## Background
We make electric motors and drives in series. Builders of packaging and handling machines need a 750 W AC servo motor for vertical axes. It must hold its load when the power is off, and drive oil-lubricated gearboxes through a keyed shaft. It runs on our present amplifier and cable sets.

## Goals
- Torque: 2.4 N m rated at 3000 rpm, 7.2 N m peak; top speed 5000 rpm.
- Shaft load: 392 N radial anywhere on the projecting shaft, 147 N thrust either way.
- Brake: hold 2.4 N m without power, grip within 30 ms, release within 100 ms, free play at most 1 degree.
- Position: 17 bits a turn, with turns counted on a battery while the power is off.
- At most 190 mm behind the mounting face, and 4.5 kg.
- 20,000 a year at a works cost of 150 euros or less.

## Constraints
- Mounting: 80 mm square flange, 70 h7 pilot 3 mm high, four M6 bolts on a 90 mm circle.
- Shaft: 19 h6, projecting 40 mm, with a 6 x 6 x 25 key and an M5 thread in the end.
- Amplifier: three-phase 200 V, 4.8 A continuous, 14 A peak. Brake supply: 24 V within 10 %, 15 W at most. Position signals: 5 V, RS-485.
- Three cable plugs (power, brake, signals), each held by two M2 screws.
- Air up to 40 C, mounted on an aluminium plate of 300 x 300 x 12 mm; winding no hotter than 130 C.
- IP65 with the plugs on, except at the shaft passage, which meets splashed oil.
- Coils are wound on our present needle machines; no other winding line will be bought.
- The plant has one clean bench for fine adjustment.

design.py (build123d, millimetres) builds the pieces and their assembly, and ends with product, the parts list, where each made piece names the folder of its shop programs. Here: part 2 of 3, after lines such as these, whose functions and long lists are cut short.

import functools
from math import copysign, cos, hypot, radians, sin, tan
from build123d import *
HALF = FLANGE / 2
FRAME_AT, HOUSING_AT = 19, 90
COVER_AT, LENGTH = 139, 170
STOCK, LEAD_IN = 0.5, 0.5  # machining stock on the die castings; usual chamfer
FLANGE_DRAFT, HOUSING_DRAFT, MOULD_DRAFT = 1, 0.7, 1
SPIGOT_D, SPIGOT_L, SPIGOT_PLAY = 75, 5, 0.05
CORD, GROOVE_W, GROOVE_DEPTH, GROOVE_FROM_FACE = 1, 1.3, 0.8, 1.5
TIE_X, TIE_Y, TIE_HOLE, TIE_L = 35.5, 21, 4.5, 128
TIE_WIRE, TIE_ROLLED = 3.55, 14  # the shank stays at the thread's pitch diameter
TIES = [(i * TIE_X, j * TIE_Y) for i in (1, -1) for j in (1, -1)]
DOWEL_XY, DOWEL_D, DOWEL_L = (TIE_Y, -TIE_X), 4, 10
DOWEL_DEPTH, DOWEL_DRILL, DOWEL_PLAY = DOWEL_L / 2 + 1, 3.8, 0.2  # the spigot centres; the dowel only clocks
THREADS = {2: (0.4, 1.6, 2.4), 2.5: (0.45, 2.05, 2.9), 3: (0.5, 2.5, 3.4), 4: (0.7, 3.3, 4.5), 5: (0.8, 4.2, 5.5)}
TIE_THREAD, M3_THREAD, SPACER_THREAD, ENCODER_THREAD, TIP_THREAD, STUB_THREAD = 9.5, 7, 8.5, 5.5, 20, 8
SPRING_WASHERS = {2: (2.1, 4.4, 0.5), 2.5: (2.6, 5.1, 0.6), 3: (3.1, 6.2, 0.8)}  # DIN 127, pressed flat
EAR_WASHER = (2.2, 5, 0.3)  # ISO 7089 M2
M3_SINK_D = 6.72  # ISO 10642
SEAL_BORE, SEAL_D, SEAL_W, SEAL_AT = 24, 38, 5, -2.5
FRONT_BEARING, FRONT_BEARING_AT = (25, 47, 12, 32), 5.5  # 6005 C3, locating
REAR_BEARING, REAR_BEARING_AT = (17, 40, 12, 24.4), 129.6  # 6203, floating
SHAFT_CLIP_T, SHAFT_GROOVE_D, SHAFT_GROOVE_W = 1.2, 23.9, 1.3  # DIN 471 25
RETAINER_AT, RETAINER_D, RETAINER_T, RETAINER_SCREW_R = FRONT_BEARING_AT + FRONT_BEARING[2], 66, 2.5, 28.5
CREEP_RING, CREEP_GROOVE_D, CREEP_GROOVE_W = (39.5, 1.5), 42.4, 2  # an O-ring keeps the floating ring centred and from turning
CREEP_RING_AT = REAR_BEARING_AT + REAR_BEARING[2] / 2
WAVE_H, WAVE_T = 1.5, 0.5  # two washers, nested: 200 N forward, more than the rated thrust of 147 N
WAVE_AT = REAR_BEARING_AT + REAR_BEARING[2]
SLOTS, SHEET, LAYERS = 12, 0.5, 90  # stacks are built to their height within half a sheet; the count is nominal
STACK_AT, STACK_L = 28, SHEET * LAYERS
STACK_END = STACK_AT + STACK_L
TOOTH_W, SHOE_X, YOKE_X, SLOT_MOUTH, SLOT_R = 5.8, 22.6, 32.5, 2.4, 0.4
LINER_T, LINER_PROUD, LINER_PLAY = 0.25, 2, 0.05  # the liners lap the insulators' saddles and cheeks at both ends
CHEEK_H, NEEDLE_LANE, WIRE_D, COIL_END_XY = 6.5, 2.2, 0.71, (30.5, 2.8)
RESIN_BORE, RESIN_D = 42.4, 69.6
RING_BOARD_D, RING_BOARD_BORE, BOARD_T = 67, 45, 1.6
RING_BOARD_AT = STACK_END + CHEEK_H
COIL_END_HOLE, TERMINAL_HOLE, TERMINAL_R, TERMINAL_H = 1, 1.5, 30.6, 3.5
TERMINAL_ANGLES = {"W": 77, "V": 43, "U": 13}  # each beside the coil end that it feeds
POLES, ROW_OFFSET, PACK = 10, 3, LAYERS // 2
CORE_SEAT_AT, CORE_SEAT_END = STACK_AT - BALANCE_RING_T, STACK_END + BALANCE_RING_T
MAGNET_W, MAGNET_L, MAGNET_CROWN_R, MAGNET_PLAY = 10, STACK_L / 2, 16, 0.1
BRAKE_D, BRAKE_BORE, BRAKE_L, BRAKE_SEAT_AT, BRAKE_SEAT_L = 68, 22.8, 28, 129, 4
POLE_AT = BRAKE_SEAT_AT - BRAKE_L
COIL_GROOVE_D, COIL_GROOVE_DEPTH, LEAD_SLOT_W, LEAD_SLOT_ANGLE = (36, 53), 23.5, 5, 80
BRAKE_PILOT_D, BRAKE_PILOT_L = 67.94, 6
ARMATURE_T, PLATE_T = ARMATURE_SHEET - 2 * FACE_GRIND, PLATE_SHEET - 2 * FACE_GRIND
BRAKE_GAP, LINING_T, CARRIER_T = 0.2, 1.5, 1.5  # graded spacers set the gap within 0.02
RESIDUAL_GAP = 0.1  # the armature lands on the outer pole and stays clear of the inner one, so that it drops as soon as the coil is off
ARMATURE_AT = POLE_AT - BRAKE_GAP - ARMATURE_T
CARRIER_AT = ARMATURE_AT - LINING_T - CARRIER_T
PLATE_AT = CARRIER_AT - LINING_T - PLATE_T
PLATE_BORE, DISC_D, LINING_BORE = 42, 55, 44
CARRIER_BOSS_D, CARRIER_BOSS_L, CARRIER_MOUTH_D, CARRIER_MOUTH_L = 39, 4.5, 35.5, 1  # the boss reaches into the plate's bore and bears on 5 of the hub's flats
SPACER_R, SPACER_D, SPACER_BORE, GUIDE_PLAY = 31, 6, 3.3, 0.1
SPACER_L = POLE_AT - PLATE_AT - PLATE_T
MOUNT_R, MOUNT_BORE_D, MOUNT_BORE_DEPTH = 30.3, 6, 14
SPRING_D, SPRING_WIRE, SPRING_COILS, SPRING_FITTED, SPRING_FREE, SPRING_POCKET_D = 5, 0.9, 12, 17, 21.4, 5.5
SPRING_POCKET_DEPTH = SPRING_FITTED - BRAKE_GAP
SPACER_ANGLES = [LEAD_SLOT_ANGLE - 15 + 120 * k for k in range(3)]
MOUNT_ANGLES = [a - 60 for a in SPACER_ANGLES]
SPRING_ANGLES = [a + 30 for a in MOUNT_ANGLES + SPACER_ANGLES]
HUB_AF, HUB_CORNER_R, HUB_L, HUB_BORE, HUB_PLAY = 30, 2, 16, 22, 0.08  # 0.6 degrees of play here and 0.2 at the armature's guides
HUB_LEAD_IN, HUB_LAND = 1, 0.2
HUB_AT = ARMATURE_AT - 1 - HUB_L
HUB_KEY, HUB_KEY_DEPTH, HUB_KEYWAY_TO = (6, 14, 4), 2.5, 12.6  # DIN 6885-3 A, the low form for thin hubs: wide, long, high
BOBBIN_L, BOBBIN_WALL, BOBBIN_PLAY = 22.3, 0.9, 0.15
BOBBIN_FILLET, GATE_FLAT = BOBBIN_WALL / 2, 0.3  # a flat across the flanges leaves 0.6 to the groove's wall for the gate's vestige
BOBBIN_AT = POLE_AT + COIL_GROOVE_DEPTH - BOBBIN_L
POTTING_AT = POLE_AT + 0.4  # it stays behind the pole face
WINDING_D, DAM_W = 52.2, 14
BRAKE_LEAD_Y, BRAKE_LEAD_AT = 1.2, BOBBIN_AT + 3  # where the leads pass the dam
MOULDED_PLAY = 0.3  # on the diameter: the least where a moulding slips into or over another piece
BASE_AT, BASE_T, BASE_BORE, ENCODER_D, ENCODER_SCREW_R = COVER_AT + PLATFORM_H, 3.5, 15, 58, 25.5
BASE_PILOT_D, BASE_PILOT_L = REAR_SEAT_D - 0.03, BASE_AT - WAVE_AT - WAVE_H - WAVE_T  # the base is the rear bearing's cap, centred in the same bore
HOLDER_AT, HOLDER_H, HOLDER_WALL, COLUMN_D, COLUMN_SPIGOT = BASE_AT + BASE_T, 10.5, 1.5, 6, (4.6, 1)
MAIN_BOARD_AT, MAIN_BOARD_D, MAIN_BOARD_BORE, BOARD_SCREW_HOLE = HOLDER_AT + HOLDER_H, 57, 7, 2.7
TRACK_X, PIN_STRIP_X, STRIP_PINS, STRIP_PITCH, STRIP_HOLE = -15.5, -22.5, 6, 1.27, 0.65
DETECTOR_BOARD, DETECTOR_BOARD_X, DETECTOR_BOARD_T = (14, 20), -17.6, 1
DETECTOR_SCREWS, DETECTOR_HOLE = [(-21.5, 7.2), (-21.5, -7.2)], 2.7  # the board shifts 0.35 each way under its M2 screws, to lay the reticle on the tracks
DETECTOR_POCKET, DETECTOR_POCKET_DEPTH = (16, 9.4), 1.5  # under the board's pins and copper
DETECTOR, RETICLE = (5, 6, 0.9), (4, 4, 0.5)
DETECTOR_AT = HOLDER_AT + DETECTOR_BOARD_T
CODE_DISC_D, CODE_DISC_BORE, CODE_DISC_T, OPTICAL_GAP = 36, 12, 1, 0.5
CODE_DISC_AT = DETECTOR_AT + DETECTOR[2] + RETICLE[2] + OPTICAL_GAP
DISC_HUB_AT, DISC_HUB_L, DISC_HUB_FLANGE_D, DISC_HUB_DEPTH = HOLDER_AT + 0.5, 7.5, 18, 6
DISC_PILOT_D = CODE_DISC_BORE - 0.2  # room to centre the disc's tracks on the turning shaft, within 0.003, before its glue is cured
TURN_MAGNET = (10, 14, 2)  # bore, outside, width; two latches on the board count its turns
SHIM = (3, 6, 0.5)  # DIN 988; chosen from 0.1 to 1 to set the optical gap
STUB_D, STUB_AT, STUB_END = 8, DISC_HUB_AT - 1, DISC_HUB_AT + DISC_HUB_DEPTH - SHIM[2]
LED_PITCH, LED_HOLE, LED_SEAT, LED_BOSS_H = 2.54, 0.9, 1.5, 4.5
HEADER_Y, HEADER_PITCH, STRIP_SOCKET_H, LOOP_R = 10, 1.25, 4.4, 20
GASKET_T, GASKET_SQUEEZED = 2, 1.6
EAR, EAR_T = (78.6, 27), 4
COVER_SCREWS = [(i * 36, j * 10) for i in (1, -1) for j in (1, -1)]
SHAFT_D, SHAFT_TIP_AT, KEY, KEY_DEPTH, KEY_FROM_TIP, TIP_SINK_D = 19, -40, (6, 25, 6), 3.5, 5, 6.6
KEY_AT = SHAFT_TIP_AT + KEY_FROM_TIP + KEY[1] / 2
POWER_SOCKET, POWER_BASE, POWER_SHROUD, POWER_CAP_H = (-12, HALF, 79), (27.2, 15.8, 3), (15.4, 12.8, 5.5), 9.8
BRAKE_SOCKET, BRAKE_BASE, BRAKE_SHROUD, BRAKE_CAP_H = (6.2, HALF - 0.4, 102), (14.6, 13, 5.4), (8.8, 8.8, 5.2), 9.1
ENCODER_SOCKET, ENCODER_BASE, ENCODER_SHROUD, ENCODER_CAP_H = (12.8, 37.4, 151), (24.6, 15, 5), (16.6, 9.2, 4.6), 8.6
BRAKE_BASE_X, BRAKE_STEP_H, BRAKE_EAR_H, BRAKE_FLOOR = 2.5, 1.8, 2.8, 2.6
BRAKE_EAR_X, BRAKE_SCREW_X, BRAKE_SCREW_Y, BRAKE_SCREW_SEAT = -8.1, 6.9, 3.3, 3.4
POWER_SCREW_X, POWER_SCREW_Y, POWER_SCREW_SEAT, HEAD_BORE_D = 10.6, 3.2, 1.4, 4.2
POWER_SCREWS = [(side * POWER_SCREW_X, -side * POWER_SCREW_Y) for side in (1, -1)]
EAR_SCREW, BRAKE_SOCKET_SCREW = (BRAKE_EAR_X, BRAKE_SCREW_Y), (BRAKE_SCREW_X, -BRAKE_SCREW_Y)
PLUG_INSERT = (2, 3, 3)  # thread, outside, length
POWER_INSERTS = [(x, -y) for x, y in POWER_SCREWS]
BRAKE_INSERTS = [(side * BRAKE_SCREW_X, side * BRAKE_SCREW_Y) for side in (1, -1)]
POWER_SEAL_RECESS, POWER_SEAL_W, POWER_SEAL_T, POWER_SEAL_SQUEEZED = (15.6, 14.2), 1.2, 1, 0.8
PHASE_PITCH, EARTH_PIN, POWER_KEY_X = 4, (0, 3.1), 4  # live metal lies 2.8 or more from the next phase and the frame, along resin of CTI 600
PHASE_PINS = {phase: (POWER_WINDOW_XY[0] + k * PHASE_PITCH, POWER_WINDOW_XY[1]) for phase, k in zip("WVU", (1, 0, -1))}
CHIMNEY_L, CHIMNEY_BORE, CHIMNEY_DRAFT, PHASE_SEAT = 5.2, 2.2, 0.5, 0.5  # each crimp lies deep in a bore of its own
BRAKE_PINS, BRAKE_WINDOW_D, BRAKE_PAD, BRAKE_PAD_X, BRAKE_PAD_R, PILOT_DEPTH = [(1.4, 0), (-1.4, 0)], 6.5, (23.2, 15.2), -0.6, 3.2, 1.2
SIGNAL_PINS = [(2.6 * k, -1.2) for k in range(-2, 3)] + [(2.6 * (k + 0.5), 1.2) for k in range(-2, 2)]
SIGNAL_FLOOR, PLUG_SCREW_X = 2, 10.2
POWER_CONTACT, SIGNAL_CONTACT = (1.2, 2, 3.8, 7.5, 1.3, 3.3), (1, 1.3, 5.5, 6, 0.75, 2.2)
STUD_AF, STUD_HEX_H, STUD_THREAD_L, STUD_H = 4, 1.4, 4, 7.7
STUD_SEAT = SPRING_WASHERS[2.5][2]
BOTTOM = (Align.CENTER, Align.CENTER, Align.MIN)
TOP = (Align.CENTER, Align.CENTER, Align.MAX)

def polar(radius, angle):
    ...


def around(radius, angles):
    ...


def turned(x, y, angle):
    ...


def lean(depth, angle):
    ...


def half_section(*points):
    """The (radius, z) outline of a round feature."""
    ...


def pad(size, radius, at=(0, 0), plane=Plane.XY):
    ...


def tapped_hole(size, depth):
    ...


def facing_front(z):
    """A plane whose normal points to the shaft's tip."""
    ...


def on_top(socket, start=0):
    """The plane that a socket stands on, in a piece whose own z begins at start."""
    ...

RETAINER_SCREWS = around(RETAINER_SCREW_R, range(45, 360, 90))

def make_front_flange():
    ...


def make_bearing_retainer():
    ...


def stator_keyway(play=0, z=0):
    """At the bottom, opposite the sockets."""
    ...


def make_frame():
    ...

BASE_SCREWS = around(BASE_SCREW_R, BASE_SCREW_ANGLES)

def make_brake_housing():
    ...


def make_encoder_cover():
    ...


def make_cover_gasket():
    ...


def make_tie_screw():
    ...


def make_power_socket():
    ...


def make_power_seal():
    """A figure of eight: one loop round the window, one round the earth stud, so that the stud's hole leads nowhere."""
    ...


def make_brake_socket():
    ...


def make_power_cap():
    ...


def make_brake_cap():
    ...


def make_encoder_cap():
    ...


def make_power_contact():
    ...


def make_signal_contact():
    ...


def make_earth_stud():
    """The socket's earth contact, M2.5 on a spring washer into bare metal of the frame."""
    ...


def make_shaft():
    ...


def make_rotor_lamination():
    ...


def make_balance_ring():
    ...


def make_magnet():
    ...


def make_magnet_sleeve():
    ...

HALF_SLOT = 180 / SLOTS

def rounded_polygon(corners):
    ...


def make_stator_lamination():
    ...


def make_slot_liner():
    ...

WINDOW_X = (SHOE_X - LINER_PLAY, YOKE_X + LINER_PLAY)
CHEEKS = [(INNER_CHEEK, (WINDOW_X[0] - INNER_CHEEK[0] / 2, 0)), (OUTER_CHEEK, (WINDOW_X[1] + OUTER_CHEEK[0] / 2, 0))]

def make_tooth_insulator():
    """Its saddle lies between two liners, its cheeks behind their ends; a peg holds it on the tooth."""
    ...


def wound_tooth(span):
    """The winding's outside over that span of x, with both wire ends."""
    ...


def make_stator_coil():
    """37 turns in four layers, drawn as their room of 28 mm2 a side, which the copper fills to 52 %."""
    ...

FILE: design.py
def make_stator_resin():
    """Cast round both winding heads and through the needle's lanes, with the lug for the frame's keyway."""
    # The resin also soaks the coils and fills the room round the insulators
    bore, rim = RESIN_BORE / 2, RESIN_D / 2
    with BuildPart() as tooth:
        add(wound_tooth((WINDOW_X[0] - 0.1, WINDOW_X[1] + 0.1)))
        for size, middle in CHEEKS:
            extrude(pad([v + 0.3 for v in size], 0.4, middle, Plane.XY.offset(-CHEEK_H)), STACK_L + 2 * CHEEK_H)
        with Locations((YOKE_X - LINER_T / 2, 0, STACK_L / 2)):
            Box(LINER_T + 0.2, 2 * lean(YOKE_X, HALF_SLOT) + 0.2, STACK_L + 2 * LINER_PROUD + 0.2)
    with BuildPart() as resin:
        for z in (-CHEEK_H, STACK_L):
            revolve(half_section((bore, z), (rim, z), (rim, z + CHEEK_H), (bore, z + CHEEK_H)), Axis.Z)
        extrude(stator_keyway(MOULDED_PLAY, STACK_L), CHEEK_H - 1.5)
        extrude(stator_keyway(MOULDED_PLAY, STACK_L + CHEEK_H - 1.5), 1.2, taper=15)
        with PolarLocations(0, SLOTS):
            add(tooth.part, mode=Mode.SUBTRACT)
        with PolarLocations((bore + YOKE_X) / 2, SLOTS, HALF_SLOT):
            Box(YOKE_X - bore - 0.2, NEEDLE_LANE - 0.1, STACK_L, align=BOTTOM)
        with Locations(Plane.XY.offset(STACK_L + CHEEK_H)), Locations(around(TERMINAL_R, TERMINAL_ANGLES.values())):
            Cylinder(TERMINAL_HOLE / 2, 0.5, align=TOP, mode=Mode.SUBTRACT)
    return resin.part


def coil_ends(tooth):
    """Start and finish of the coil on that tooth."""
    return [turned(COIL_END_XY[0], side * COIL_END_XY[1], tooth * 360 / SLOTS) for side in (-1, 1)]


def make_connection_board():
    with BuildPart() as board:
        with BuildSketch():
            Circle(RING_BOARD_D / 2)
            Circle(RING_BOARD_BORE / 2, mode=Mode.SUBTRACT)
            with Locations([end for tooth in range(SLOTS) for end in coil_ends(tooth)]):
                Circle(COIL_END_HOLE / 2, mode=Mode.SUBTRACT)
            with Locations(around(TERMINAL_R, TERMINAL_ANGLES.values())):
                Circle(TERMINAL_HOLE / 2, mode=Mode.SUBTRACT)
        extrude(amount=BOARD_T)
    return board.part


def make_solder_terminal():
    with BuildPart() as terminal:
        revolve(half_section((0, -BOARD_T - 0.4), (0.7, -BOARD_T - 0.4), (0.7, 0), (1.3, 0), (1.3, 0.6), (0.7, 0.6), (0.7, TERMINAL_H - 0.4),
                             (1.1, TERMINAL_H - 0.4), (1.1, TERMINAL_H), (0, TERMINAL_H)), Axis.Z)
    return terminal.part


# ---------------------------------------------------------------- Brake


def coil_groove_outline(z=0):
    """The coil's groove and the slot for its leads."""
    with BuildSketch(Plane.XY.offset(z)) as outline:
        Circle(COIL_GROOVE_D[1] / 2)
        Rectangle(HALF, LEAD_SLOT_W, rotation=LEAD_SLOT_ANGLE, align=(Align.MIN, Align.CENTER))
        Circle(COIL_GROOVE_D[0] / 2, mode=Mode.SUBTRACT)
    return outline.sketch


def make_magnet_body():
    with BuildPart() as body:
        rim, pilot, step = BRAKE_D / 2 + 0.2, BRAKE_PILOT_D / 2, BRAKE_L - BRAKE_PILOT_L
        revolve(half_section((BRAKE_BORE / 2, 0), (rim, 0), (rim, step), (pilot, step), (pilot, BRAKE_L - LEAD_IN), (pilot - LEAD_IN, BRAKE_L), (BRAKE_BORE / 2, BRAKE_L)), Axis.Z)
        extrude(coil_groove_outline(), COIL_GROOVE_DEPTH, mode=Mode.SUBTRACT)
        Cylinder(COIL_GROOVE_D[0] / 2, RESIDUAL_GAP, align=BOTTOM, mode=Mode.SUBTRACT)
        with Locations(around(MOUNT_R, SPRING_ANGLES)):
            Cylinder(SPRING_POCKET_D / 2, SPRING_POCKET_DEPTH, align=BOTTOM, mode=Mode.SUBTRACT)
        with Locations(around(MOUNT_R, MOUNT_ANGLES)), Locations(facing_front(0)):
            CounterBoreHole(THREADS[3][2] / 2, MOUNT_BORE_D / 2, MOUNT_BORE_DEPTH, BRAKE_L)
        with Locations(around(SPACER_R, SPACER_ANGLES)), Locations(facing_front(0)):
            add(tapped_hole(3, SPACER_THREAD), mode=Mode.SUBTRACT)
    return body.part


BOBBIN_R = (COIL_GROOVE_D[0] / 2 + BOBBIN_PLAY, COIL_GROOVE_D[1] / 2 - LINER_T - LINER_PLAY)
BOBBIN_BARREL_R, BOBBIN_TAPER = BOBBIN_R[0] + BOBBIN_WALL + 0.2, 0.26


def make_bobbin():
    inner, outer, w, barrel = *BOBBIN_R, BOBBIN_WALL, BOBBIN_BARREL_R
    with BuildPart() as bobbin:
        revolve(half_section((inner, 0), (outer, 0), (outer, w - 0.1), (barrel, w), (barrel, BOBBIN_L - w), (outer, BOBBIN_L - w + 0.1), (outer, BOBBIN_L),
                             (inner + BOBBIN_TAPER, BOBBIN_L)), Axis.Z)
        for corner_r, radius in ((barrel, BOBBIN_FILLET), (inner + BOBBIN_TAPER / 2, BOBBIN_FILLET + w)):
            fillet(bobbin.edges().filter_by(GeomType.CIRCLE).filter_by(lambda e: abs(e.radius - corner_r) < BOBBIN_TAPER), radius)
        split(bisect_by=Plane.YZ.offset(outer - GATE_FLAT), keep=Keep.BOTTOM)
    return bobbin.part


def make_brake_coil():
    with BuildPart() as coil:
        Cylinder(WINDING_D / 2, BOBBIN_L - 2 * BOBBIN_WALL, align=BOTTOM)
        Hole(BOBBIN_BARREL_R)
        fillet(coil.edges().filter_by(GeomType.CIRCLE).group_by(SortBy.RADIUS)[0], BOBBIN_FILLET)
    return coil.part


def make_slot_dam():
    """A strip of paper across the lead slot, along +x: it keeps the potting in the groove, and the leads' slack dry."""
    r = COIL_GROOVE_D[1] / 2
    with BuildPart() as dam:
        with BuildSketch():
            Circle(r)
            Circle(r - LINER_T, mode=Mode.SUBTRACT)
            Rectangle(HALF, DAM_W, align=(Align.MIN, Align.CENTER), mode=Mode.INTERSECT)
        extrude(amount=POLE_AT + COIL_GROOVE_DEPTH - POTTING_AT)
        with BuildSketch(Plane.YZ), Locations((0, BRAKE_LEAD_AT - POTTING_AT)), GridLocations(2 * BRAKE_LEAD_Y, 0, 2, 1):
            SlotOverall(2.2, 1.1, rotation=90)
        extrude(amount=HALF, mode=Mode.SUBTRACT)
    return dam.part


def make_potting():
    # The resin also runs round the coil; only its top layer is drawn
    dam = make_slot_dam()
    with BuildPart() as potting:
        Cylinder(COIL_GROOVE_D[1] / 2, BOBBIN_AT - POTTING_AT, align=BOTTOM)
        Hole(COIL_GROOVE_D[0] / 2)
        add(dam, mode=Mode.SUBTRACT)
    return potting.part


def make_brake_spring():
    """A coil spring, drawn as the tube that it fills."""
    with BuildPart() as spring:
        Cylinder(SPRING_D / 2, SPRING_FITTED, align=BOTTOM)
        Hole(SPRING_D / 2 - SPRING_WIRE)
    return spring.part


def armature_outline(stock=0):
    with BuildSketch() as outline:
        Circle(BRAKE_D / 2)
        with PolarLocations(SPACER_R + 4, 3, SPACER_ANGLES[0]):
            SlotCenterToCenter(8, SPACER_D + GUIDE_PLAY - 2 * stock, mode=Mode.SUBTRACT)
        fillet(outline.vertices().filter_by(lambda v: hypot(v.X, v.Y) > BRAKE_D / 2 - 0.1 and v.X < BRAKE_D / 2 - 0.1), 1)
    return outline.sketch


def make_armature():
    with BuildPart() as armature:
        extrude(armature_outline(), ARMATURE_T)
        Hole(BRAKE_BORE / 2)
    return armature.part


def make_brake_plate():
    with BuildPart() as plate:
        Cylinder(BRAKE_D / 2, PLATE_T, align=BOTTOM)
        Hole(PLATE_BORE / 2)
        with Locations(around(SPACER_R, SPACER_ANGLES)):
            Hole(THREADS[3][2] / 2)
    return plate.part


def make_spacer():
    with BuildPart() as spacer:
        Cylinder(SPACER_D / 2, SPACER_L, align=BOTTOM)
        Hole(SPACER_BORE / 2)
    return spacer.part


CARRIER_OUTSIDE = [(CARRIER_BOSS_D / 2 - 0.3, -CARRIER_BOSS_L), (CARRIER_BOSS_D / 2, 0.3 - CARRIER_BOSS_L), (CARRIER_BOSS_D / 2, 0), (DISC_D / 2, 0), (DISC_D / 2, CARRIER_T)]
CARRIER_BORE = [(CARRIER_MOUTH_D / 2, -CARRIER_BOSS_L), (HUB_AF / 2 - 0.2, CARRIER_MOUTH_L - CARRIER_BOSS_L), (HUB_AF / 2 - 0.2, CARRIER_T)]


def carrier_hexagon():
    return rounded_polygon([(*polar((HUB_AF + HUB_PLAY) / 2 / cos(radians(30)), a), 1) for a in range(30, 360, 60)])


def make_disc_carrier():
    with BuildPart() as carrier:
        revolve(half_section(*CARRIER_OUTSIDE, *CARRIER_BORE[::-1]), Axis.Z)
        extrude(carrier_hexagon(), CARRIER_BOSS_L, both=True, mode=Mode.SUBTRACT)
    return carrier.part


def make_lining():
    with BuildPart() as lining:
        Cylinder(DISC_D / 2, LINING_T, align=BOTTOM)
        Hole(LINING_BORE / 2)
    return lining.part


def hub_outline(z=0, inset=0):
    with BuildSketch(Plane.XY.offset(z)) as outline:
        RegularPolygon(HUB_AF / 2 - inset, 6, major_radius=False, rotation=30)
        fillet(outline.vertices(), HUB_CORNER_R - inset)
    return outline.sketch


def hub_bore(d):
    with BuildSketch() as bore:
        Circle(d / 2)
        Rectangle(HUB_KEY[0] + 0.02, HUB_KEYWAY_TO, align=(Align.CENTER, Align.MIN))
    return bore.sketch


def make_brake_hub():
    with BuildPart() as hub:
        extrude(hub_outline(), HUB_L - HUB_LEAD_IN)
        extrude(hub_outline(HUB_L - HUB_LEAD_IN, HUB_LAND), HUB_LEAD_IN, taper=45)
        extrude(hub_bore(HUB_BORE), HUB_L, mode=Mode.SUBTRACT)
        Cone(HUB_BORE / 2 + LEAD_IN, HUB_BORE / 2, LEAD_IN, align=BOTTOM, mode=Mode.SUBTRACT)
    return hub.part


# ---------------------------------------------------------------- Encoder

ENCODER_SCREWS = around(ENCODER_SCREW_R, MOUNT_ANGLES)
STRIP_HOLES = [(PIN_STRIP_X, STRIP_PITCH * (k - (STRIP_PINS - 1) / 2)) for k in range(STRIP_PINS)]
LED_HOLES = [(TRACK_X, side * LED_PITCH / 2) for side in (-1, 1)]


BASE_PILOT = [(BASE_PILOT_D / 2 - 0.3, -BASE_PILOT_L), (BASE_PILOT_D / 2, 0.3 - BASE_PILOT_L), (BASE_PILOT_D / 2, 0)]


@functools.cache
def encoder_base_casting():
    front, back, rim = -BASE_PILOT_L - STOCK, BASE_T + STOCK, ENCODER_D / 2
    bore, pilot = BASE_BORE / 2 - STOCK, BASE_PILOT_D / 2 + STOCK
    with BuildPart() as casting:
        revolve(half_section((bore + 0.1, front), (pilot - 0.1, front), (pilot, -STOCK), (rim + 0.1, -STOCK), (rim, back), (bore + 0.2, back), (bore, -STOCK)), Axis.Z)
        extrude(pad(DETECTOR_POCKET, 2, (DETECTOR_BOARD_X, 0), facing_front(back)), DETECTOR_POCKET_DEPTH + STOCK, taper=3, mode=Mode.SUBTRACT)
    return casting.part


def make_encoder_base():
    bore = BASE_BORE / 2
    with BuildPart() as base:
        add(encoder_base_casting())
        revolve(half_section((bore, -BASE_PILOT_L), *BASE_PILOT, (HALF, 0), (HALF, BASE_T), (bore, BASE_T)), Axis.Z, mode=Mode.INTERSECT)
        with Locations(Plane.XY.offset(BASE_T)):
            with Locations(ENCODER_SCREWS):
                CounterBoreHole(THREADS[2.5][2] / 2, (COLUMN_SPIGOT[0] + MOULDED_PLAY) / 2, COLUMN_SPIGOT[1] + 0.2, BASE_T)
            with Locations(BASE_SCREWS):
                Hole(THREADS[2.5][2] / 2)
            with Locations(DETECTOR_SCREWS):
                Hole(1)  # tapped M2
    return base.part


def column_outline(z, inset=0):
    """Round toward the axis; its flanks run into the ring."""
    with BuildSketch(Plane.XY.offset(z)) as outline:
        Circle(COLUMN_D / 2 - inset)
        Rectangle(2.7, COLUMN_D - 2 * inset, align=(Align.MIN, Align.CENTER))
    return outline.sketch


def make_encoder_holder():
    """Dust ring, board columns and the arm that carries the LED."""
    r, slope, arm_t = ENCODER_D / 2, lean(HOLDER_H, MOULD_DRAFT), 2.5
    top = facing_front(HOLDER_H)
    column = loft([column_outline(0, slope), column_outline(HOLDER_H)])
    with BuildPart() as holder:
        revolve(half_section((r - HOLDER_WALL + slope, 0), (r - slope, 0), (r, HOLDER_H), (r - HOLDER_WALL, HOLDER_H)), Axis.Z)
        extrude(pad((15.8, 12), 2, (-20.2, 0), top), arm_t)
        with PolarLocations(ENCODER_SCREW_R, 3, MOUNT_ANGLES[0]):
            add(column)
        with Locations(ENCODER_SCREWS):
            Cylinder(COLUMN_SPIGOT[0] / 2, COLUMN_SPIGOT[1], align=TOP)
            with Locations((0, 0, -COLUMN_SPIGOT[1])):
                Cone(THREADS[2.5][2] / 2 - 0.05, THREADS[2.5][2] / 2 + 0.1, HOLDER_H + COLUMN_SPIGOT[1], align=BOTTOM, mode=Mode.SUBTRACT)
        with Locations((TRACK_X, 0, HOLDER_H)):
            Cone(2.9, 3, LED_BOSS_H, align=TOP)
            CounterBoreHole((3 + MOULDED_PLAY) / 2, (3.8 + MOULDED_PLAY) / 2, LED_SEAT, LED_BOSS_H)
        extrude(pad((2.9, 9.2), 0.5, (PIN_STRIP_X, 0), top), arm_t, mode=Mode.SUBTRACT)
    return holder.part


DISC_HUB_SEAT, MAGNET_SEAT, MAGNET_PILOT_D = CODE_DISC_AT - DISC_HUB_AT, DISC_HUB_L - TURN_MAGNET[2], TURN_MAGNET[0] - 0.05
DISC_HUB_OUTSIDE = [(DISC_HUB_FLANGE_D / 2, 0.5), (DISC_HUB_FLANGE_D / 2, DISC_HUB_SEAT), (DISC_PILOT_D / 2, DISC_HUB_SEAT), (DISC_PILOT_D / 2, MAGNET_SEAT - 0.3),
                    (DISC_PILOT_D / 2 - 0.3, MAGNET_SEAT), (MAGNET_PILOT_D / 2, MAGNET_SEAT), (MAGNET_PILOT_D / 2, DISC_HUB_L - 0.3), (MAGNET_PILOT_D / 2 - 0.3, DISC_HUB_L)]
DISC_HUB_BORE = [(STUB_D / 2 + 0.4, 0), (STUB_D / 2, 0.4), (STUB_D / 2, DISC_HUB_DEPTH), (THREADS[3][2] / 2, DISC_HUB_DEPTH)]


def make_encoder_hub():
    with BuildPart() as hub:
        revolve(half_section((DISC_HUB_FLANGE_D / 2 - 0.5, 0), *DISC_HUB_OUTSIDE, (THREADS[3][2] / 2, DISC_HUB_L), *DISC_HUB_BORE[::-1]), Axis.Z)
    return hub.part


def make_code_disc():
    with BuildPart() as disc:
        Cylinder(CODE_DISC_D / 2, CODE_DISC_T, align=BOTTOM)
        Hole(CODE_DISC_BORE / 2)
    return disc.part


def make_detector_board():
    with BuildPart() as board:
        with BuildSketch():
            with Locations((DETECTOR_BOARD_X, 0)):
                Rectangle(*DETECTOR_BOARD)
            with Locations(DETECTOR_SCREWS):
                Circle(DETECTOR_HOLE / 2, mode=Mode.SUBTRACT)
            with Locations(STRIP_HOLES):
                Circle(STRIP_HOLE / 2, mode=Mode.SUBTRACT)
        extrude(amount=DETECTOR_BOARD_T)
    return board.part


def make_encoder_board():
    with BuildPart() as board:
        with BuildSketch():
            Circle(MAIN_BOARD_D / 2)
            for places, d in (([(0, 0)], MAIN_BOARD_BORE), (ENCODER_SCREWS, BOARD_SCREW_HOLE), (STRIP_HOLES, STRIP_HOLE), (LED_HOLES, LED_HOLE)):
                with Locations(places):
                    Circle(d / 2, mode=Mode.SUBTRACT)
        extrude(amount=BOARD_T)
    return board.part


def block(size):
    with BuildPart() as part:
        Box(*size, align=BOTTOM)
    return part.part


def make_pin_strip():
    with BuildPart() as strip:
        Box(2.1, STRIP_PINS * STRIP_PITCH, 1.5, align=BOTTOM)
        with Locations((0, 0, -DETECTOR_BOARD_T - 0.8)), GridLocations(0, STRIP_PITCH, 1, STRIP_PINS):
            Box(0.4, 0.4, HOLDER_H - 0.8, align=BOTTOM)
    return strip.part


def make_strip_socket():
    with BuildPart() as socket:
        Box(2.1, STRIP_PINS * STRIP_PITCH + 0.4, STRIP_SOCKET_H, align=TOP)
        with GridLocations(0, STRIP_PITCH, 1, STRIP_PINS):
            Box(0.4, 0.3, BOARD_T + 0.8, align=BOTTOM)
            with Locations((0, 0, -STRIP_SOCKET_H)):
                Box(0.4, 0.6, STRIP_SOCKET_H - 0.8, align=BOTTOM, mode=Mode.SUBTRACT)
    return socket.part


def make_led():
    with BuildPart() as led:
        Cylinder(1.9, 1, align=BOTTOM)
        Cylinder(1.5, 3.7, align=BOTTOM)
        with Locations((0, 0, 3.7)):
            Sphere(1.49)
        with GridLocations(0, LED_PITCH, 1, 2):
            Box(0.5, 0.5, 3.2, align=TOP)
    return led.part


def make_board_header():
    with BuildPart() as header:
        Box(10.75, 4.05, 4.25, align=BOTTOM)
        with Locations((0, 0.525, 0.5)):
            Box(8.85, 3, 3.1, align=BOTTOM, mode=Mode.SUBTRACT)
        with Locations((0, 0.4, 3.6)):
            Box(3.2, 1.4, 1, align=BOTTOM, mode=Mode.SUBTRACT)  # the latch's window, which keys the plug too
    return header.part


def make_harness_plug():
    with BuildPart() as plug:
        with Locations((0, 1.875, 0.55)):
            Box(8.75, 5.7, 3, align=BOTTOM)
        with BuildSketch(Plane.YZ):
            Polygon((-0.2, 3.55), (1.05, 3.55), (1.05, 3.95), align=None)
        extrude(amount=1.5, both=True)
    return plug.part


# ---------------------------------------------------------------- Standard parts


def make_oil_seal():
    """Fitted with its spring side outward, toward the oil."""
    r, lip = SEAL_D / 2, SEAL_BORE / 2
    with BuildPart() as seal:
        revolve(half_section((r - 0.3, 0), (r, 0.3), (r, SEAL_W - 0.4), (r - 0.4, SEAL_W), (lip + 0.8, SEAL_W), (lip + 0.8, 3.4), (lip, 1.4), (lip + 0.9, 0.3),
                             (lip + 3, 0.3), (lip + 3, 1), (lip + 2.3, 1.6), (lip + 2.6, 3.8), (r - 1.7, 3.8), (r - 1.7, 0)), Axis.Z)
    return seal.part


def make_key(key):
    with BuildPart() as part:
        with BuildSketch():
            SlotOverall(key[1], key[0], rotation=90)
        extrude(amount=key[2])
        chamfer(part.edges().filter_by(Plane.XY), 0.2)
    return part.part


def make_inner_ring(bearing):
    bore, _, width, rim = bearing
    with BuildPart() as ring:
        revolve(half_section((bore / 2 + 0.5, 0), (rim / 2, 0), (rim / 2, width), (bore / 2 + 0.5, width), (bore / 2, width - 0.5), (bore / 2, 0.5)), Axis.Z)
    return ring.part


def make_outer_ring(bearing):
    # One solid with the balls, cage and shields
    bore, outside, width, rim = bearing
    r, shield, inner = outside / 2, outside / 2 - (rim - bore) / 2, rim / 2 + 0.05
    with BuildPart() as ring:
        revolve(half_section((inner, 0.3), (shield, 0.3), (shield, 0), (r - 0.5, 0), (r, 0.5), (r, width - 0.5), (r - 0.5, width), (shield, width),
                             (shield, width - 0.3), (inner, width - 0.3)), Axis.Z)
    return ring.part


def make_circlip(bore, outside, thickness, lug_r):
    lugs = around(lug_r, (78, 102))
    with BuildPart() as clip:
        with BuildSketch():
            Circle(outside / 2)
            Circle(bore / 2, mode=Mode.SUBTRACT)
            Rectangle(2 * lugs[0][0] - 3, HALF, align=(Align.CENTER, Align.MIN), mode=Mode.SUBTRACT)
            with Locations(lugs):
                Circle(2)
                Circle(1, mode=Mode.SUBTRACT)
        extrude(amount=thickness)
    return clip.part


def make_wave_washer():
    """Three waves, 3 mm high when free; drawn a little into the faces that it presses."""
    rise = (WAVE_H - WAVE_T) / 2
    wave = lambda r: Edge.make_spline([(*polar(r, a), rise + (rise + 0.02) * cos(radians(3 * a))) for a in range(0, 360, 10)], periodic=True)
    with BuildPart() as washer:
        add(Solid.extrude(Face.make_surface_from_curves(wave(16.6), wave(19.6)), (0, 0, WAVE_T)))
    return washer.part


def make_o_ring(bore, cord=CORD):
    with BuildPart() as ring:
        Torus((bore + cord) / 2, cord / 2)
    return ring.part


def make_dowel():
    with BuildPart() as dowel:
        Cylinder(DOWEL_D / 2 + 0.005, DOWEL_L, align=BOTTOM)
        chamfer(dowel.edges().filter_by(GeomType.CIRCLE), 0.4)
    return dowel.part


def make_washer(bore, outside, thickness, split=False):
    with BuildPart() as washer:
        Cylinder(outside / 2, thickness, align=BOTTOM)
        Hole(bore / 2)
        if split:
            Box(outside, 0.3, thickness, align=(Align.MIN, Align.CENTER, Align.MIN), mode=Mode.SUBTRACT)
    return washer.part


def make_spring_washer(size):
    return make_washer(*SPRING_WASHERS[size], split=True)


def shank(size, length):
    return [(0, -length), (size * 0.38, -length), (size / 2, -length + size * 0.12), (size / 2, 0)]


def make_cap_screw(size, length, head, key):
    with BuildPart() as screw:
        revolve(half_section(*shank(size, length), (head / 2, 0), (head / 2, size * 0.9), (head / 2 - size * 0.09, size), (0, size)), Axis.Z)
        with BuildSketch(Plane.XY.offset(size)):
            RegularPolygon(key / 2, 6, major_radius=False)
        extrude(amount=-0.55 * size, mode=Mode.SUBTRACT)
    return screw.part


def make_countersunk_screw(size, length, head, key):
    with BuildPart() as screw:
        revolve(half_section(*shank(size, length)[:-1], (size / 2, (size - head) / 2), (head / 2, 0), (0, 0)), Axis.Z)
        with BuildSketch():
            RegularPolygon(key / 2, 6, major_radius=False)
        extrude(amount=-0.55 * key, mode=Mode.SUBTRACT)
    return screw.part


def make_plug_insert():
    thread, outside, length = PLUG_INSERT
    with BuildPart() as insert:
        Cylinder(outside / 2, length, align=TOP)
        Hole(thread / 2)
    return insert.part


def make_pan_screw(size, length):
    head, high = {2: (4, 1.6), 2.5: (5, 2.1), 3: (5.6, 2.4)}[size]
    with BuildPart() as screw:
        revolve(half_section(*shank(size, length), (head / 2, 0), (head / 2, high), (0, high)), Axis.Z)
        fillet(screw.edges().group_by(Axis.Z)[-1], high * 0.55)
        with Locations((0, 0, high)):
            for angle in (0, 90):
                Box(size, size * 0.22, high * 0.6, rotation=(0, 0, angle), align=TOP, mode=Mode.SUBTRACT)
    return screw.part


# ---------------------------------------------------------------- Assembly

MOTOR = Location((0, 0, HALF), (90, 180, 0))  # the shaft's tip points to -y
REAR, FRONT, UP, DOWN = [0, 1, 0], [0, -1, 0], [0, 0, 1], [0, 0, -1]


def at(z, xy=(0, 0), turn=0, flip=False):
    """A place in the motor; flip turns the piece to face the front."""
    return MOTOR * Pos(*xy, z) * Rot(0, 0, turn) * Rot(180 * flip, 0, 0)


def upright(socket, xy=(0, 0), height=0):
    return MOTOR * on_top(socket).location * Pos(*xy, height)


def point(x, y, z):
    return [-x, z, HALF + y]


def wire(d, colour, *stations):
    """stations: (place, heading) in the motor's frame."""
    return {"d": d, "finish": f"{colour} plastic", "through": [["stator", point(*p), [-h[0], h[2], h[1]]] for p, h in stations]}


def tail(socket, pin, floor, contact):
    """The mouth of a contact's crimp barrel."""
    return socket[0] + pin[0], socket[1] + floor - contact[2], socket[2] - pin[1]


def phase_lead(phase, colour, bend, *further):
    """Down out of the socket's chimney, a quarter turn, and along the back of the connection board to its terminal."""
    x, y, z = tail(POWER_SOCKET, PHASE_PINS[phase], PHASE_SEAT, POWER_CONTACT)
    mouth = POWER_SOCKET[1] - CHIMNEY_L
    lane, end = RING_BOARD_AT + BOARD_T + 2.1, polar(TERMINAL_R, TERMINAL_ANGLES[phase])
    stations = [((x, y, z), (0, -1, 0)), ((x, mouth, z), (0, -1, 0)), ((x + bend, mouth - bend, lane), (1, 0, 0)), *[((*p, lane), (*polar(1, a), 0)) for p, a in further]]
    last = stations[-1][0]
    way = Vector(end[0] - last[0], end[1] - last[1]).normalized()
    return wire(1.6, colour, *stations, ((end[0] - 0.7 * way.X, end[1] - 0.7 * way.Y, lane), tuple(way)))


def brake_lead(pin, side):
    """Folded once in the magnet body's slot: 30 mm of slack, to crimp its contact on with the socket lifted."""
    start, fold, bend, outer = tail(BRAKE_SOCKET, pin, BRAKE_FLOOR, SIGNAL_CONTACT), POLE_AT + COIL_GROOVE_DEPTH - 4, 3, BRAKE_D / 2 - 0.8
    inward, back, forward = polar(-1, LEAD_SLOT_ANGLE), (0, 0, 1), (0, 0, -1)
    path = [(outer, start[2] + 3.6, back), (outer, fold, back), (outer - bend, fold + bend, (*inward, 0)), (outer - 2 * bend, fold, forward),
            (outer - 2 * bend, BRAKE_LEAD_AT + 2, forward), (WINDING_D / 2, BRAKE_LEAD_AT - 0.4, (*inward, -0.85))]
    return wire(1, "yellow", (start, (0, -1, 0)), *[((*turned(r, side * BRAKE_LEAD_Y, LEAD_SLOT_ANGLE), z), heading) for r, z, heading in path])

def signal_lead(way, pin, colour):
    """Back along the pedestal, then once round above the board: the slack that lets the cover be laid aside."""
    x, y, z = tail(ENCODER_SOCKET, SIGNAL_PINS[pin], SIGNAL_FLOOR, SIGNAL_CONTACT)
    board, r, bend, high, down, back = MAIN_BOARD_AT + BOARD_T, LOOP_R + 0.9 * way, 2.4, 5.6, (0, -1, 0), (0, 0, 1)
    loop = [((*polar(r, -90 * k), board + high - 0.9 * k), (*polar(1, -90 * k - 90), 0)) for k in range(4)]
    return wire(0.7, colour, ((x, y, z), down), ((x, y - bend, z + bend), back), ((x, y - bend, board + high - bend), back), ((x, y - 2 * bend, board + high), down),
                *loop, ((ENCODER_SOCKET[0] + HEADER_PITCH * (way - 2.5), HEADER_Y + 4.7, board + 2.05), down))


def copies(name, first, last=None):
    return [f"{name}-{k}" for k in (range(first, last + 1) if last else range(1, first + 1))]


def put(names, way, travel):
    return {"put": [names] if isinstance(names, str) else names, "from": way, "travel": travel}


def group(name, first, *steps):
    return {"group": name, "steps": [{"put": [first]}, *steps]}


def made(folder, material, finish, **more):
    return {"folder": folder, "material": material, "finish": finish, **more}


def bought(name, material, finish, grams, **more):
    return {"bought": name, "material": material, "finish": finish, "grams": grams, **more}


if __name__ == "__main__":
    stator_sheet, rotor_sheet, magnet = make_stator_lamination(), make_rotor_lamination(), make_magnet()
    liner, insulator, coil, terminal = make_slot_liner(), make_tooth_insulator(), make_stator_coil(), make_solder_terminal()
    spring, spacer, lining, dowel, wave_washer = make_brake_spring(), make_spacer(), make_lining(), make_dowel(), make_wave_washer()
    power_contact, signal_contact, plug_insert = make_power_contact(), make_signal_contact(), make_plug_insert()
    balance_ring, retainer_screw, base_screw = make_balance_ring(), make_countersunk_screw(3, 8, M3_SINK_D, 2), make_pan_screw(2.5, 8)
    tie_screw, brake_screw, cover_screw = make_tie_screw(), make_cap_screw(3, 20, 5.5, 2.5), make_pan_screw(3, 10)
    encoder_screw, socket_screw = make_pan_screw(2.5, 20), make_pan_screw(2, 4)
    o_ring, brake_socket_screw, ear_seat = make_o_ring(SPIGOT_D - 2 * CORD), make_pan_screw(2, 6), BRAKE_EAR_H + EAR_WASHER[2]
    teeth = [k * 360 / SLOTS for k in range(SLOTS)]
    header = at(MAIN_BOARD_AT + BOARD_T, (ENCODER_SOCKET[0], HEADER_Y))
    groove_middle = GROOVE_FROM_FACE + GROOVE_W / 2

    assembly = Compound(children=[
        at(0) * make_front_flange(),  # Front flange-1
        at(FRAME_AT) * make_frame(),  # Frame-1
        at(HOUSING_AT) * make_brake_housing(),  # Brake housing-1
        at(COVER_AT + GASKET_SQUEEZED) * make_encoder_cover(),  # Encoder cover-1
        at(COVER_AT - (GASKET_T - GASKET_SQUEEZED) / 2) * make_cover_gasket(),  # Cover gasket-1
        *[at(z) * o_ring for z in (FRAME_AT + groove_middle, HOUSING_AT - groove_middle)],  # Body O-ring
        *[at(z, DOWEL_XY) * dowel for z in (FRAME_AT - DOWEL_DEPTH + 0.5, HOUSING_AT + DOWEL_DEPTH - 0.5 - DOWEL_L)],  # Dowel
        *[at(COVER_AT, xy) * tie_screw for xy in TIES],  # Tie screw
        *[at(COVER_AT + GASKET_SQUEEZED + EAR_T, xy) * cover_screw for xy in COVER_SCREWS],  # Cover screw
        at(SEAL_AT) * make_oil_seal(),  # Oil seal-1
        at(FRONT_BEARING_AT) * make_outer_ring(FRONT_BEARING),  # Front bearing outer ring-1
        at(FRONT_BEARING_AT) * make_inner_ring(FRONT_BEARING),  # Front bearing inner ring-1
        at(RETAINER_AT) * make_bearing_retainer(),  # Bearing retainer-1
        *[at(RETAINER_AT + RETAINER_T, xy) * retainer_screw for xy in RETAINER_SCREWS],  # Retainer screw
        at(FRONT_BEARING_AT - SHAFT_CLIP_T) * make_circlip(SHAFT_GROOVE_D, 29.5, SHAFT_CLIP_T, 14.4),  # Shaft circlip-1
        at(REAR_BEARING_AT) * make_outer_ring(REAR_BEARING),  # Rear bearing outer ring-1
        at(REAR_BEARING_AT) * make_inner_ring(REAR_BEARING),  # Rear bearing inner ring-1
        at(CREEP_RING_AT) * make_o_ring(*CREEP_RING),  # Bearing O-ring-1
        *[at(z) * wave_washer for z in (WAVE_AT, WAVE_AT + WAVE_T)],  # Wave washer
        at(0) * make_shaft(),  # Shaft-1
        upright((0, SHAFT_D / 2 - KEY_DEPTH, KEY_AT)) * make_key(KEY),  # Key-1
        *[at(z) * balance_ring for z in (CORE_SEAT_AT, STACK_END)],  # Balance ring
        *[at(STACK_AT + k * SHEET) * rotor_sheet for k in range(PACK)],  # Rotor lamination
        *[at(STACK_AT + (k + 1) * SHEET, turn=180, flip=True) * rotor_sheet for k in range(PACK, LAYERS)],  # Rotor lamination
        *[at(STACK_AT + row * MAGNET_L, turn=(row - 0.5) * ROW_OFFSET + k * 360 / POLES) * magnet for row in (0, 1) for k in range(POLES)],  # Magnet
        at(STACK_AT) * make_magnet_sleeve(),  # Magnet sleeve-1
        *[at(STACK_AT + k * SHEET) * stator_sheet for k in range(LAYERS)],  # Stator lamination
        *[at(STACK_AT - LINER_PROUD, turn=a) * liner for a in teeth],  # Slot liner
        *[at(z, turn=a, flip=z == STACK_AT) * insulator for z in (STACK_AT, STACK_END) for a in teeth],  # Tooth insulator
        *[at(STACK_AT, turn=a) * coil for a in teeth],  # Stator coil
        at(STACK_AT) * make_stator_resin(),  # Stator resin-1
        at(RING_BOARD_AT) * make_connection_board(),  # Connection board-1
        *[at(RING_BOARD_AT + BOARD_T, xy) * terminal for xy in around(TERMINAL_R, TERMINAL_ANGLES.values())],  # Solder terminal
        upright((0, HUB_BORE / 2 - HUB_KEY_DEPTH, HUB_AT + HUB_L / 2)) * make_key(HUB_KEY),  # Hub key-1
        at(HUB_AT) * make_brake_hub(),  # Brake hub-1
        at(POLE_AT) * make_magnet_body(),  # Brake magnet body-1
        at(BOBBIN_AT) * make_bobbin(),  # Brake bobbin-1
        at(BOBBIN_AT + BOBBIN_WALL) * make_brake_coil(),  # Brake coil-1
        at(POTTING_AT, turn=LEAD_SLOT_ANGLE) * make_slot_dam(),  # Slot dam-1
        at(POTTING_AT, turn=LEAD_SLOT_ANGLE) * make_potting(),  # Coil potting-1
        *[at(ARMATURE_AT + ARMATURE_T, xy) * spring for xy in around(MOUNT_R, SPRING_ANGLES)],  # Brake spring
        at(ARMATURE_AT) * make_armature(),  # Armature-1
        at(CARRIER_AT) * make_disc_carrier(),  # Disc carrier-1
        *[at(z) * lining for z in (CARRIER_AT - LINING_T, CARRIER_AT + CARRIER_T)],  # Brake lining
        *[at(PLATE_AT + PLATE_T, xy) * spacer for xy in around(SPACER_R, SPACER_ANGLES)],  # Brake spacer
        at(PLATE_AT) * make_brake_plate(),  # Brake plate-1
        *[at(POLE_AT + MOUNT_BORE_DEPTH, xy, flip=True) * brake_screw for xy in around(MOUNT_R, MOUNT_ANGLES)],  # Brake screw
        *[at(PLATE_AT, xy, flip=True) * brake_screw for xy in around(SPACER_R, SPACER_ANGLES)],  # Brake screw
        at(BASE_AT) * make_encoder_base(),  # Encoder base-1
        *[at(HOLDER_AT, xy) * base_screw for xy in BASE_SCREWS],  # Base screw
        at(HOLDER_AT) * make_detector_board(),  # Detector board-1
        *[at(DETECTOR_AT, xy) * socket_screw for xy in DETECTOR_SCREWS],  # Detector screw
        at(DETECTOR_AT, (TRACK_X, 0)) * block(DETECTOR),  # Photodetector-1
        at(DETECTOR_AT + DETECTOR[2], (TRACK_X, 0)) * block(RETICLE),  # Fixed slit-1
        at(DETECTOR_AT, (PIN_STRIP_X, 0)) * make_pin_strip(),  # Pin strip-1
        at(STUB_END) * make_washer(*SHIM),  # Gap shim-1
        at(DISC_HUB_AT) * make_encoder_hub(),  # Encoder hub-1
        at(CODE_DISC_AT) * make_code_disc(),  # Code disc-1
        at(DISC_HUB_AT + MAGNET_SEAT) * make_washer(*TURN_MAGNET),  # Turn magnet-1
        at(DISC_HUB_AT + DISC_HUB_L) * make_spring_washer(3),  # Hub spring washer-1
        at(DISC_HUB_AT + DISC_HUB_L + SPRING_WASHERS[3][2]) * make_pan_screw(3, 8),  # Hub screw-1
        at(HOLDER_AT) * make_encoder_holder(),  # Encoder holder-1
        at(MAIN_BOARD_AT - LED_SEAT + 1, (TRACK_X, 0), flip=True) * make_led(),  # LED-1
        at(MAIN_BOARD_AT) * make_encoder_board(),  # Encoder board-1
        at(MAIN_BOARD_AT, (PIN_STRIP_X, 0)) * make_strip_socket(),  # Strip socket-1
        header * make_board_header(),  # Board header-1
        header * make_harness_plug(),  # Harness plug-1
        *[at(MAIN_BOARD_AT + BOARD_T, xy) * encoder_screw for xy in ENCODER_SCREWS],  # Encoder screw
        *[upright(ENCODER_SOCKET, xy, SIGNAL_FLOOR) * signal_contact for xy in SIGNAL_PINS],  # Signal contact
        upright(POWER_SOCKET) * make_power_socket(),  # Power socket-1
        upright(POWER_SOCKET, height=(POWER_SEAL_SQUEEZED - POWER_SEAL_T) / 2) * make_power_seal(),  # Power socket seal-1
        upright(POWER_SOCKET, EARTH_PIN) * make_spring_washer(2.5),  # Earth lock washer-1
        upright(POWER_SOCKET, EARTH_PIN, STUD_SEAT) * make_earth_stud(),  # Earth stud-1
        *[upright(POWER_SOCKET, xy, PHASE_SEAT) * power_contact for xy in PHASE_PINS.values()],  # Power contact
        *[upright(POWER_SOCKET, xy, POWER_BASE[2]) * plug_insert for xy in POWER_INSERTS],  # Plug insert
        *[upright(POWER_SOCKET, xy, POWER_SCREW_SEAT) * socket_screw for xy in POWER_SCREWS],  # Socket screw
        upright(BRAKE_SOCKET) * make_brake_socket(),  # Brake socket-1
        upright(BRAKE_SOCKET, height=GROOVE_DEPTH / 2) * make_o_ring(7),  # Brake socket O-ring-1
        *[upright(BRAKE_SOCKET, xy, BRAKE_FLOOR) * signal_contact for xy in BRAKE_PINS],  # Signal contact
        *[upright(BRAKE_SOCKET, xy, BRAKE_BASE[2]) * plug_insert for xy in BRAKE_INSERTS],  # Plug insert
        upright(BRAKE_SOCKET, BRAKE_SOCKET_SCREW, BRAKE_SCREW_SEAT) * brake_socket_screw,  # Brake socket screw-1
        upright(BRAKE_SOCKET, EAR_SCREW, BRAKE_EAR_H) * make_washer(*EAR_WASHER),  # Ear washer-1
        upright(BRAKE_SOCKET, EAR_SCREW, ear_seat) * make_spring_washer(2),  # Ear spring washer-1
        upright(BRAKE_SOCKET, EAR_SCREW, ear_seat + SPRING_WASHERS[2][2]) * brake_socket_screw,  # Ear screw-1
        upright(POWER_SOCKET, height=POWER_BASE[2]) * make_power_cap(),  # Power cap-1
        upright(BRAKE_SOCKET, height=BRAKE_BASE[2]) * make_brake_cap(),  # Brake cap-1
        upright(ENCODER_SOCKET, height=ENCODER_BASE[2]) * make_encoder_cap(),  # Encoder cap-1
    ])

    stator_sheets, rotor_sheets, magnets = copies("Stator lamination", LAYERS), copies("Rotor lamination", LAYERS), copies("Magnet", 2 * POLES)
    liners, insulators, coils = copies("Slot liner", SLOTS), copies("Tooth insulator", 2 * SLOTS), copies("Stator coil", SLOTS)
    packs = {"front pack": rotor_sheets[:PACK], "rear pack": rotor_sheets[PACK:]}
    PBT, SHEET_STEEL = "PBT-GF30 V0", "electrical steel M400-50A"

    product = {
        "name": "AC servo motor, 750 W, with holding brake",
        "yearly": 20000,
        "pieces": {
            "Front flange": made("front_flange", "aluminium A380", "aluminium",
                                 threads=[{"male": False, "d": 4, "pitch": 0.7, "from": [*xy, FRAME_AT], "to": [*xy, FRAME_AT - TIE_THREAD]} for xy in TIES]),
            "Bearing retainer": made("bearing_retainer", "steel DC01", "zinc steel"),
            "Frame": made("frame", "aluminium 6063-T6", "black paint", inside="aluminium"),
            "Brake housing": made("brake_housing", "aluminium A380", "black paint", inside="aluminium"),
            "Encoder cover": made("encoder_cover", PBT, "black plastic"),
            "Cover gasket": made("cover_gasket", "rubber NBR", "black rubber"),
            "Tie screw": made("tie_screw", "bolt steel 23MnB4", "zinc steel", threads=[{"male": True, "d": 4, "pitch": 0.7, "from": [0, 0, -TIE_L + TIE_ROLLED], "to": [0, 0, -TIE_L]}]),
            "Shaft": made("shaft", "steel C45", "steel"),
            "Rotor lamination": made("rotor_lamination", SHEET_STEEL, "steel"),
            "Balance ring": made("balance_ring", "brass C260", "brass"),
            "Stator lamination": made("stator_lamination", SHEET_STEEL, "steel"),
            "Tooth insulator": made("tooth_insulator", PBT, "#e8dfc4 plastic"),
            "Connection board": made("connection_board", "FR4", "green plastic"),
            "Brake hub": made("brake_hub", "sintered steel", "blackened steel"),
            "Brake magnet body": made("magnet_body", "sintered steel", "zinc steel"),  # the carbon-free soft-magnetic grade, MPIF FF-0000, at 7.2 g/cm3
            "Brake bobbin": made("bobbin", PBT, "#e8dfc4 plastic"),
            "Brake spring": made("brake_spring", "spring steel", "steel"),
            "Armature": made("armature", "mild steel S235", "zinc steel"),
            "Disc carrier": made("disc_carrier", "aluminium 6061-T6", "aluminium"),
            "Brake lining": made("lining", "bakelite", "#5a4632 plastic"),  # a phenolic friction compound
            "Brake spacer": made("spacer", "cold-heading steel C10C", "zinc steel"),
            "Brake plate": made("brake_plate", "mild steel S235", "zinc steel"),
            "Encoder base": made("encoder_base", "aluminium A380", "aluminium"),
            "Encoder holder": made("encoder_holder", "PPS-GF40", "black plastic"),
            "Encoder hub": made("encoder_hub", "aluminium 6061-T6", "aluminium"),
            "Detector board": made("detector_board", "FR4", "green plastic"),
            "Encoder board": made("encoder_board", "FR4", "green plastic"),
            "Power socket": made("power_socket", PBT, "black plastic"),
            "Power socket seal": made("power_seal", "rubber NBR", "black rubber"),
            "Brake socket": made("brake_socket", PBT, "black plastic"),
            "Power contact": made("power_contact", "brass C260", "gold"),
            "Signal contact": made("signal_contact", "brass C260", "gold"),
            "Earth stud": made("earth_stud", "brass C260", "gold", threads=[{"male": True, "d": 2.5, "pitch": 0.45, "from": [0, 0, 0], "to": [0, 0, -STUD_THREAD_L]}]),
            "Power cap": made("power_cap", "TPE", "black plastic"),
            "Brake cap": made("brake_cap", "TPE", "black plastic"),
            "Encoder cap": made("encoder_cap", "TPE", "black plastic"),
            "Magnet": bought("NdFeB loaf magnet N42SH 22.5 x 10 x 3, nickel-plated", "neodymium", "nickel", 4.6),
            "Magnet sleeve": bought("resin-impregnated glass-fibre banding tape 0.15", "glass fibre", "clear", 1.6),
            "Stator coil": bought("enamelled copper wire 0.71, class 155, 37 turns, 0.197 ohm", "copper", "copper", 16),
            "Brake coil": bought("enamelled copper wire 0.28, 1430 turns: brake coil 24 V 10 W, 57 ohm", "copper", "copper", 112),
            "Slot liner": bought("aramid slot insulation paper 0.25", "aramid paper", "#efe6c8 plastic", 0.4),
            "Slot dam": bought("aramid slot insulation paper 0.25, strip 14 x 23", "aramid paper", "#efe6c8 plastic", 0.08),
            "Stator resin": bought("heat-conducting epoxy casting resin, class 155", "epoxy", "#8a8578 plastic", 45),
            "Coil potting": bought("epoxy potting resin", "epoxy", "black plastic", 2),
            "Solder terminal": bought("turret solder terminal 1.4, tinned brass", "brass", "tin", 0.1),
            "Code disc": bought("chrome-on-glass code disc 36 x 12 x 1, 17 bit", "glass", "clear", 2.3),
            "Turn magnet": bought("NdFeB ring magnet N35SH 14 x 10 x 2, magnetised across its diameter", "neodymium", "nickel", 1.1),
            "Fixed slit": bought("chrome-on-glass reticle 4 x 4 x 0.5", "glass", "clear", 0.02),
            "Photodetector": bought("photodiode array sensor chip, 17 bit, SPI, 3.3 V, clear DFN-8 6 x 5", "epoxy", "dark grey plastic", 0.06),
            "LED": bought("infrared LED 3 mm, 850 nm, 20 mA", "epoxy", "clear", 0.1),
            "Pin strip": bought("board-to-board pin header 1 x 6, pitch 1.27", "brass", "gold", 0.15),
            "Strip socket": bought("board-to-board socket 1 x 6, pitch 1.27", "PA6", "black plastic", 0.15),
            "Board header": bought("JST GH header SM06B-GHS-TB", "PA6", "#e8dfc4 plastic", 0.2),
            "Harness plug": bought("JST GH plug GHR-06V-S", "PBT", "white plastic", 0.15),
            "Oil seal": bought("radial shaft seal 24 x 38 x 5 FKM, with garter spring", "rubber FKM", "#3a2523 rubber", 7),
            "Front bearing outer ring": {"bought": "BEARING 6005"},
            "Front bearing inner ring": {"bought": "BEARING 6005"},
            "Rear bearing outer ring": {"bought": "BEARING 6203"},
            "Rear bearing inner ring": {"bought": "BEARING 6203"},
            "Shaft circlip": bought("DIN 471 circlip 25 x 1.2", "spring steel", "blackened steel", 1.9, flexible=True),
            "Wave washer": bought("wave washer 33 x 39 x 0.5, 3 waves, free height 3, 100 N at 1.5", "spring steel", "blackened steel", 1.3, flexible=True),
            "Key": bought("DIN 6885 A key 6 x 6 x 25", "steel C45", "steel", 6.7),
            "Hub key": bought("DIN 6885-3 A low key 6 x 4 x 14", "steel C45", "steel", 2.4),
            "Gap shim": bought("DIN 988 shim 3 x 6 x 0.5", "steel", "steel", 0.08),
            "Hub spring washer": bought("DIN 127 spring washer M3", "spring steel", "zinc steel", 0.11),
            "Earth lock washer": bought("DIN 127 spring washer M2.5", "spring steel", "zinc steel", 0.05),
            "Ear spring washer": bought("DIN 127 spring washer M2", "spring steel", "zinc steel", 0.03),
            "Body O-ring": {"bought": "ORING 73x1"},
            "Brake socket O-ring": {"bought": "ORING 7x1"},
            "Bearing O-ring": {"bought": "ORING 39.5x1.5"},
            "Plug insert": {"bought": "INSERT M2x3"},
            "Dowel": {"bought": "ISO2338 4x10"},
            # Screws that have no spring washer carry a locking patch (DIN 267-28), as do the tie screws.
            "Brake screw": {"bought": "ISO4762 M3x20"},
            "Retainer screw": {"bought": "ISO10642 M3x8"},
            "Base screw": {"bought": "ISO7045 M2.5x8"},
            "Detector screw": {"bought": "ISO7045 M2x4"},
            "Cover screw": {"bought": "ISO7045 M3x10"},
            "Hub screw": {"bought": "ISO7045 M3x8"},
            "Encoder screw": {"bought": "ISO7045 M2.5x20"},
            "Socket screw": {"bought": "ISO7045 M2x4", "finish": "blackened steel"},
            "Brake socket screw": {"bought": "ISO7045 M2x6", "finish": "blackened steel"},
            "Ear screw": {"bought": "ISO7045 M2x6", "finish": "zinc steel"},
            "Ear washer": {"bought": "ISO7089 M2", "finish": "zinc steel"},
        },
        "bodies": {
            "stator": ["Front flange-1"],
            "rotor": ["Shaft-1", "Key-1", "Shaft circlip-1", "Front bearing inner ring-1", "Rear bearing inner ring-1", *rotor_sheets, *copies("Balance ring", 2), *magnets,
                      "Magnet sleeve-1", "Hub key-1", "Brake hub-1", "Disc carrier-1", *copies("Brake lining", 2), "Gap shim-1", "Encoder hub-1", "Code disc-1",
                      "Turn magnet-1", "Hub spring washer-1", "Hub screw-1"],
            "armature": ["Armature-1"],
        },
        "joins": [
            *[[a, b, "weld"] for a, b in zip(stator_sheets, stator_sheets[1:])],  # laser seams in the grooves on the rim
            *[[sheet, "Frame-1", "press"] for sheet in stator_sheets],  # shrunk on
            *[[name, stator_sheets[LAYERS // 2], "glue"] for name in liners],
            *[[name, stator_sheets[-(k >= SLOTS)], "glue"] for k, name in enumerate(insulators)],
            *[[name, insulators[k + end], "glue"] for k, name in enumerate(coils) for end in (0, SLOTS)],
            *[["Stator resin-1", sheet, "glue"] for sheet in (stator_sheets[0], stator_sheets[-1])],
            *[[name, "Connection board-1", "solder"] for name in coils + copies("Solder terminal", 3)],
            *[[a, b, "glue"] for pack in packs.values() for a, b in zip(pack, pack[1:])],  # bonding varnish, baked in the stacking die
            *[[name, "Shaft-1", "press"] for name in rotor_sheets + copies("Balance ring", 2)],  # on the knurl
            *[[name, "Magnet sleeve-1", "glue"] for name in magnets],
            *[[name, "Shaft-1", "press"] for name in ("Key-1", "Hub key-1", "Brake hub-1", "Encoder hub-1", "Front bearing inner ring-1", "Rear bearing inner ring-1")],
            ["Shaft circlip-1", "Shaft-1", "snap"],
            ["Front bearing outer ring-1", "Front flange-1", "press"],
            ["Oil seal-1", "Front flange-1", "press"],
            ["Dowel-1", "Front flange-1", "press"],
            ["Dowel-2", "Brake housing-1", "press"],
            ["Brake coil-1", "Brake bobbin-1", "linked"],
            ["Coil potting-1", "Brake bobbin-1", "glue"],
            *[[name, "Brake magnet body-1", "glue"] for name in ("Coil potting-1", "Slot dam-1")],
            *[[name, "Disc carrier-1", "glue"] for name in copies("Brake lining", 2)],
            *[[name, "Encoder hub-1", "glue"] for name in ("Code disc-1", "Turn magnet-1")],
            ["Fixed slit-1", "Photodetector-1", "glue"],
            *[[name, "Detector board-1", "solder"] for name in ("Photodetector-1", "Pin strip-1")],
            *[[name, "Encoder board-1", "solder"] for name in ("Strip socket-1", "LED-1", "Board header-1")],
            ["Harness plug-1", "Board header-1", "snap"],
            *[[name, "Encoder cover-1", "press"] for name in copies("Signal contact", 9)],
            *[[name, "Power socket-1", "press"] for name in copies("Power contact", 3) + copies("Plug insert", 2)],
            *[[name, "Brake socket-1", "press"] for name in copies("Signal contact", 10, 11) + copies("Plug insert", 3, 4)],
            ["Power cap-1", "Power socket-1", "press"],
            ["Brake cap-1", "Brake socket-1", "press"],
            ["Encoder cap-1", "Encoder cover-1", "press"],
        ],
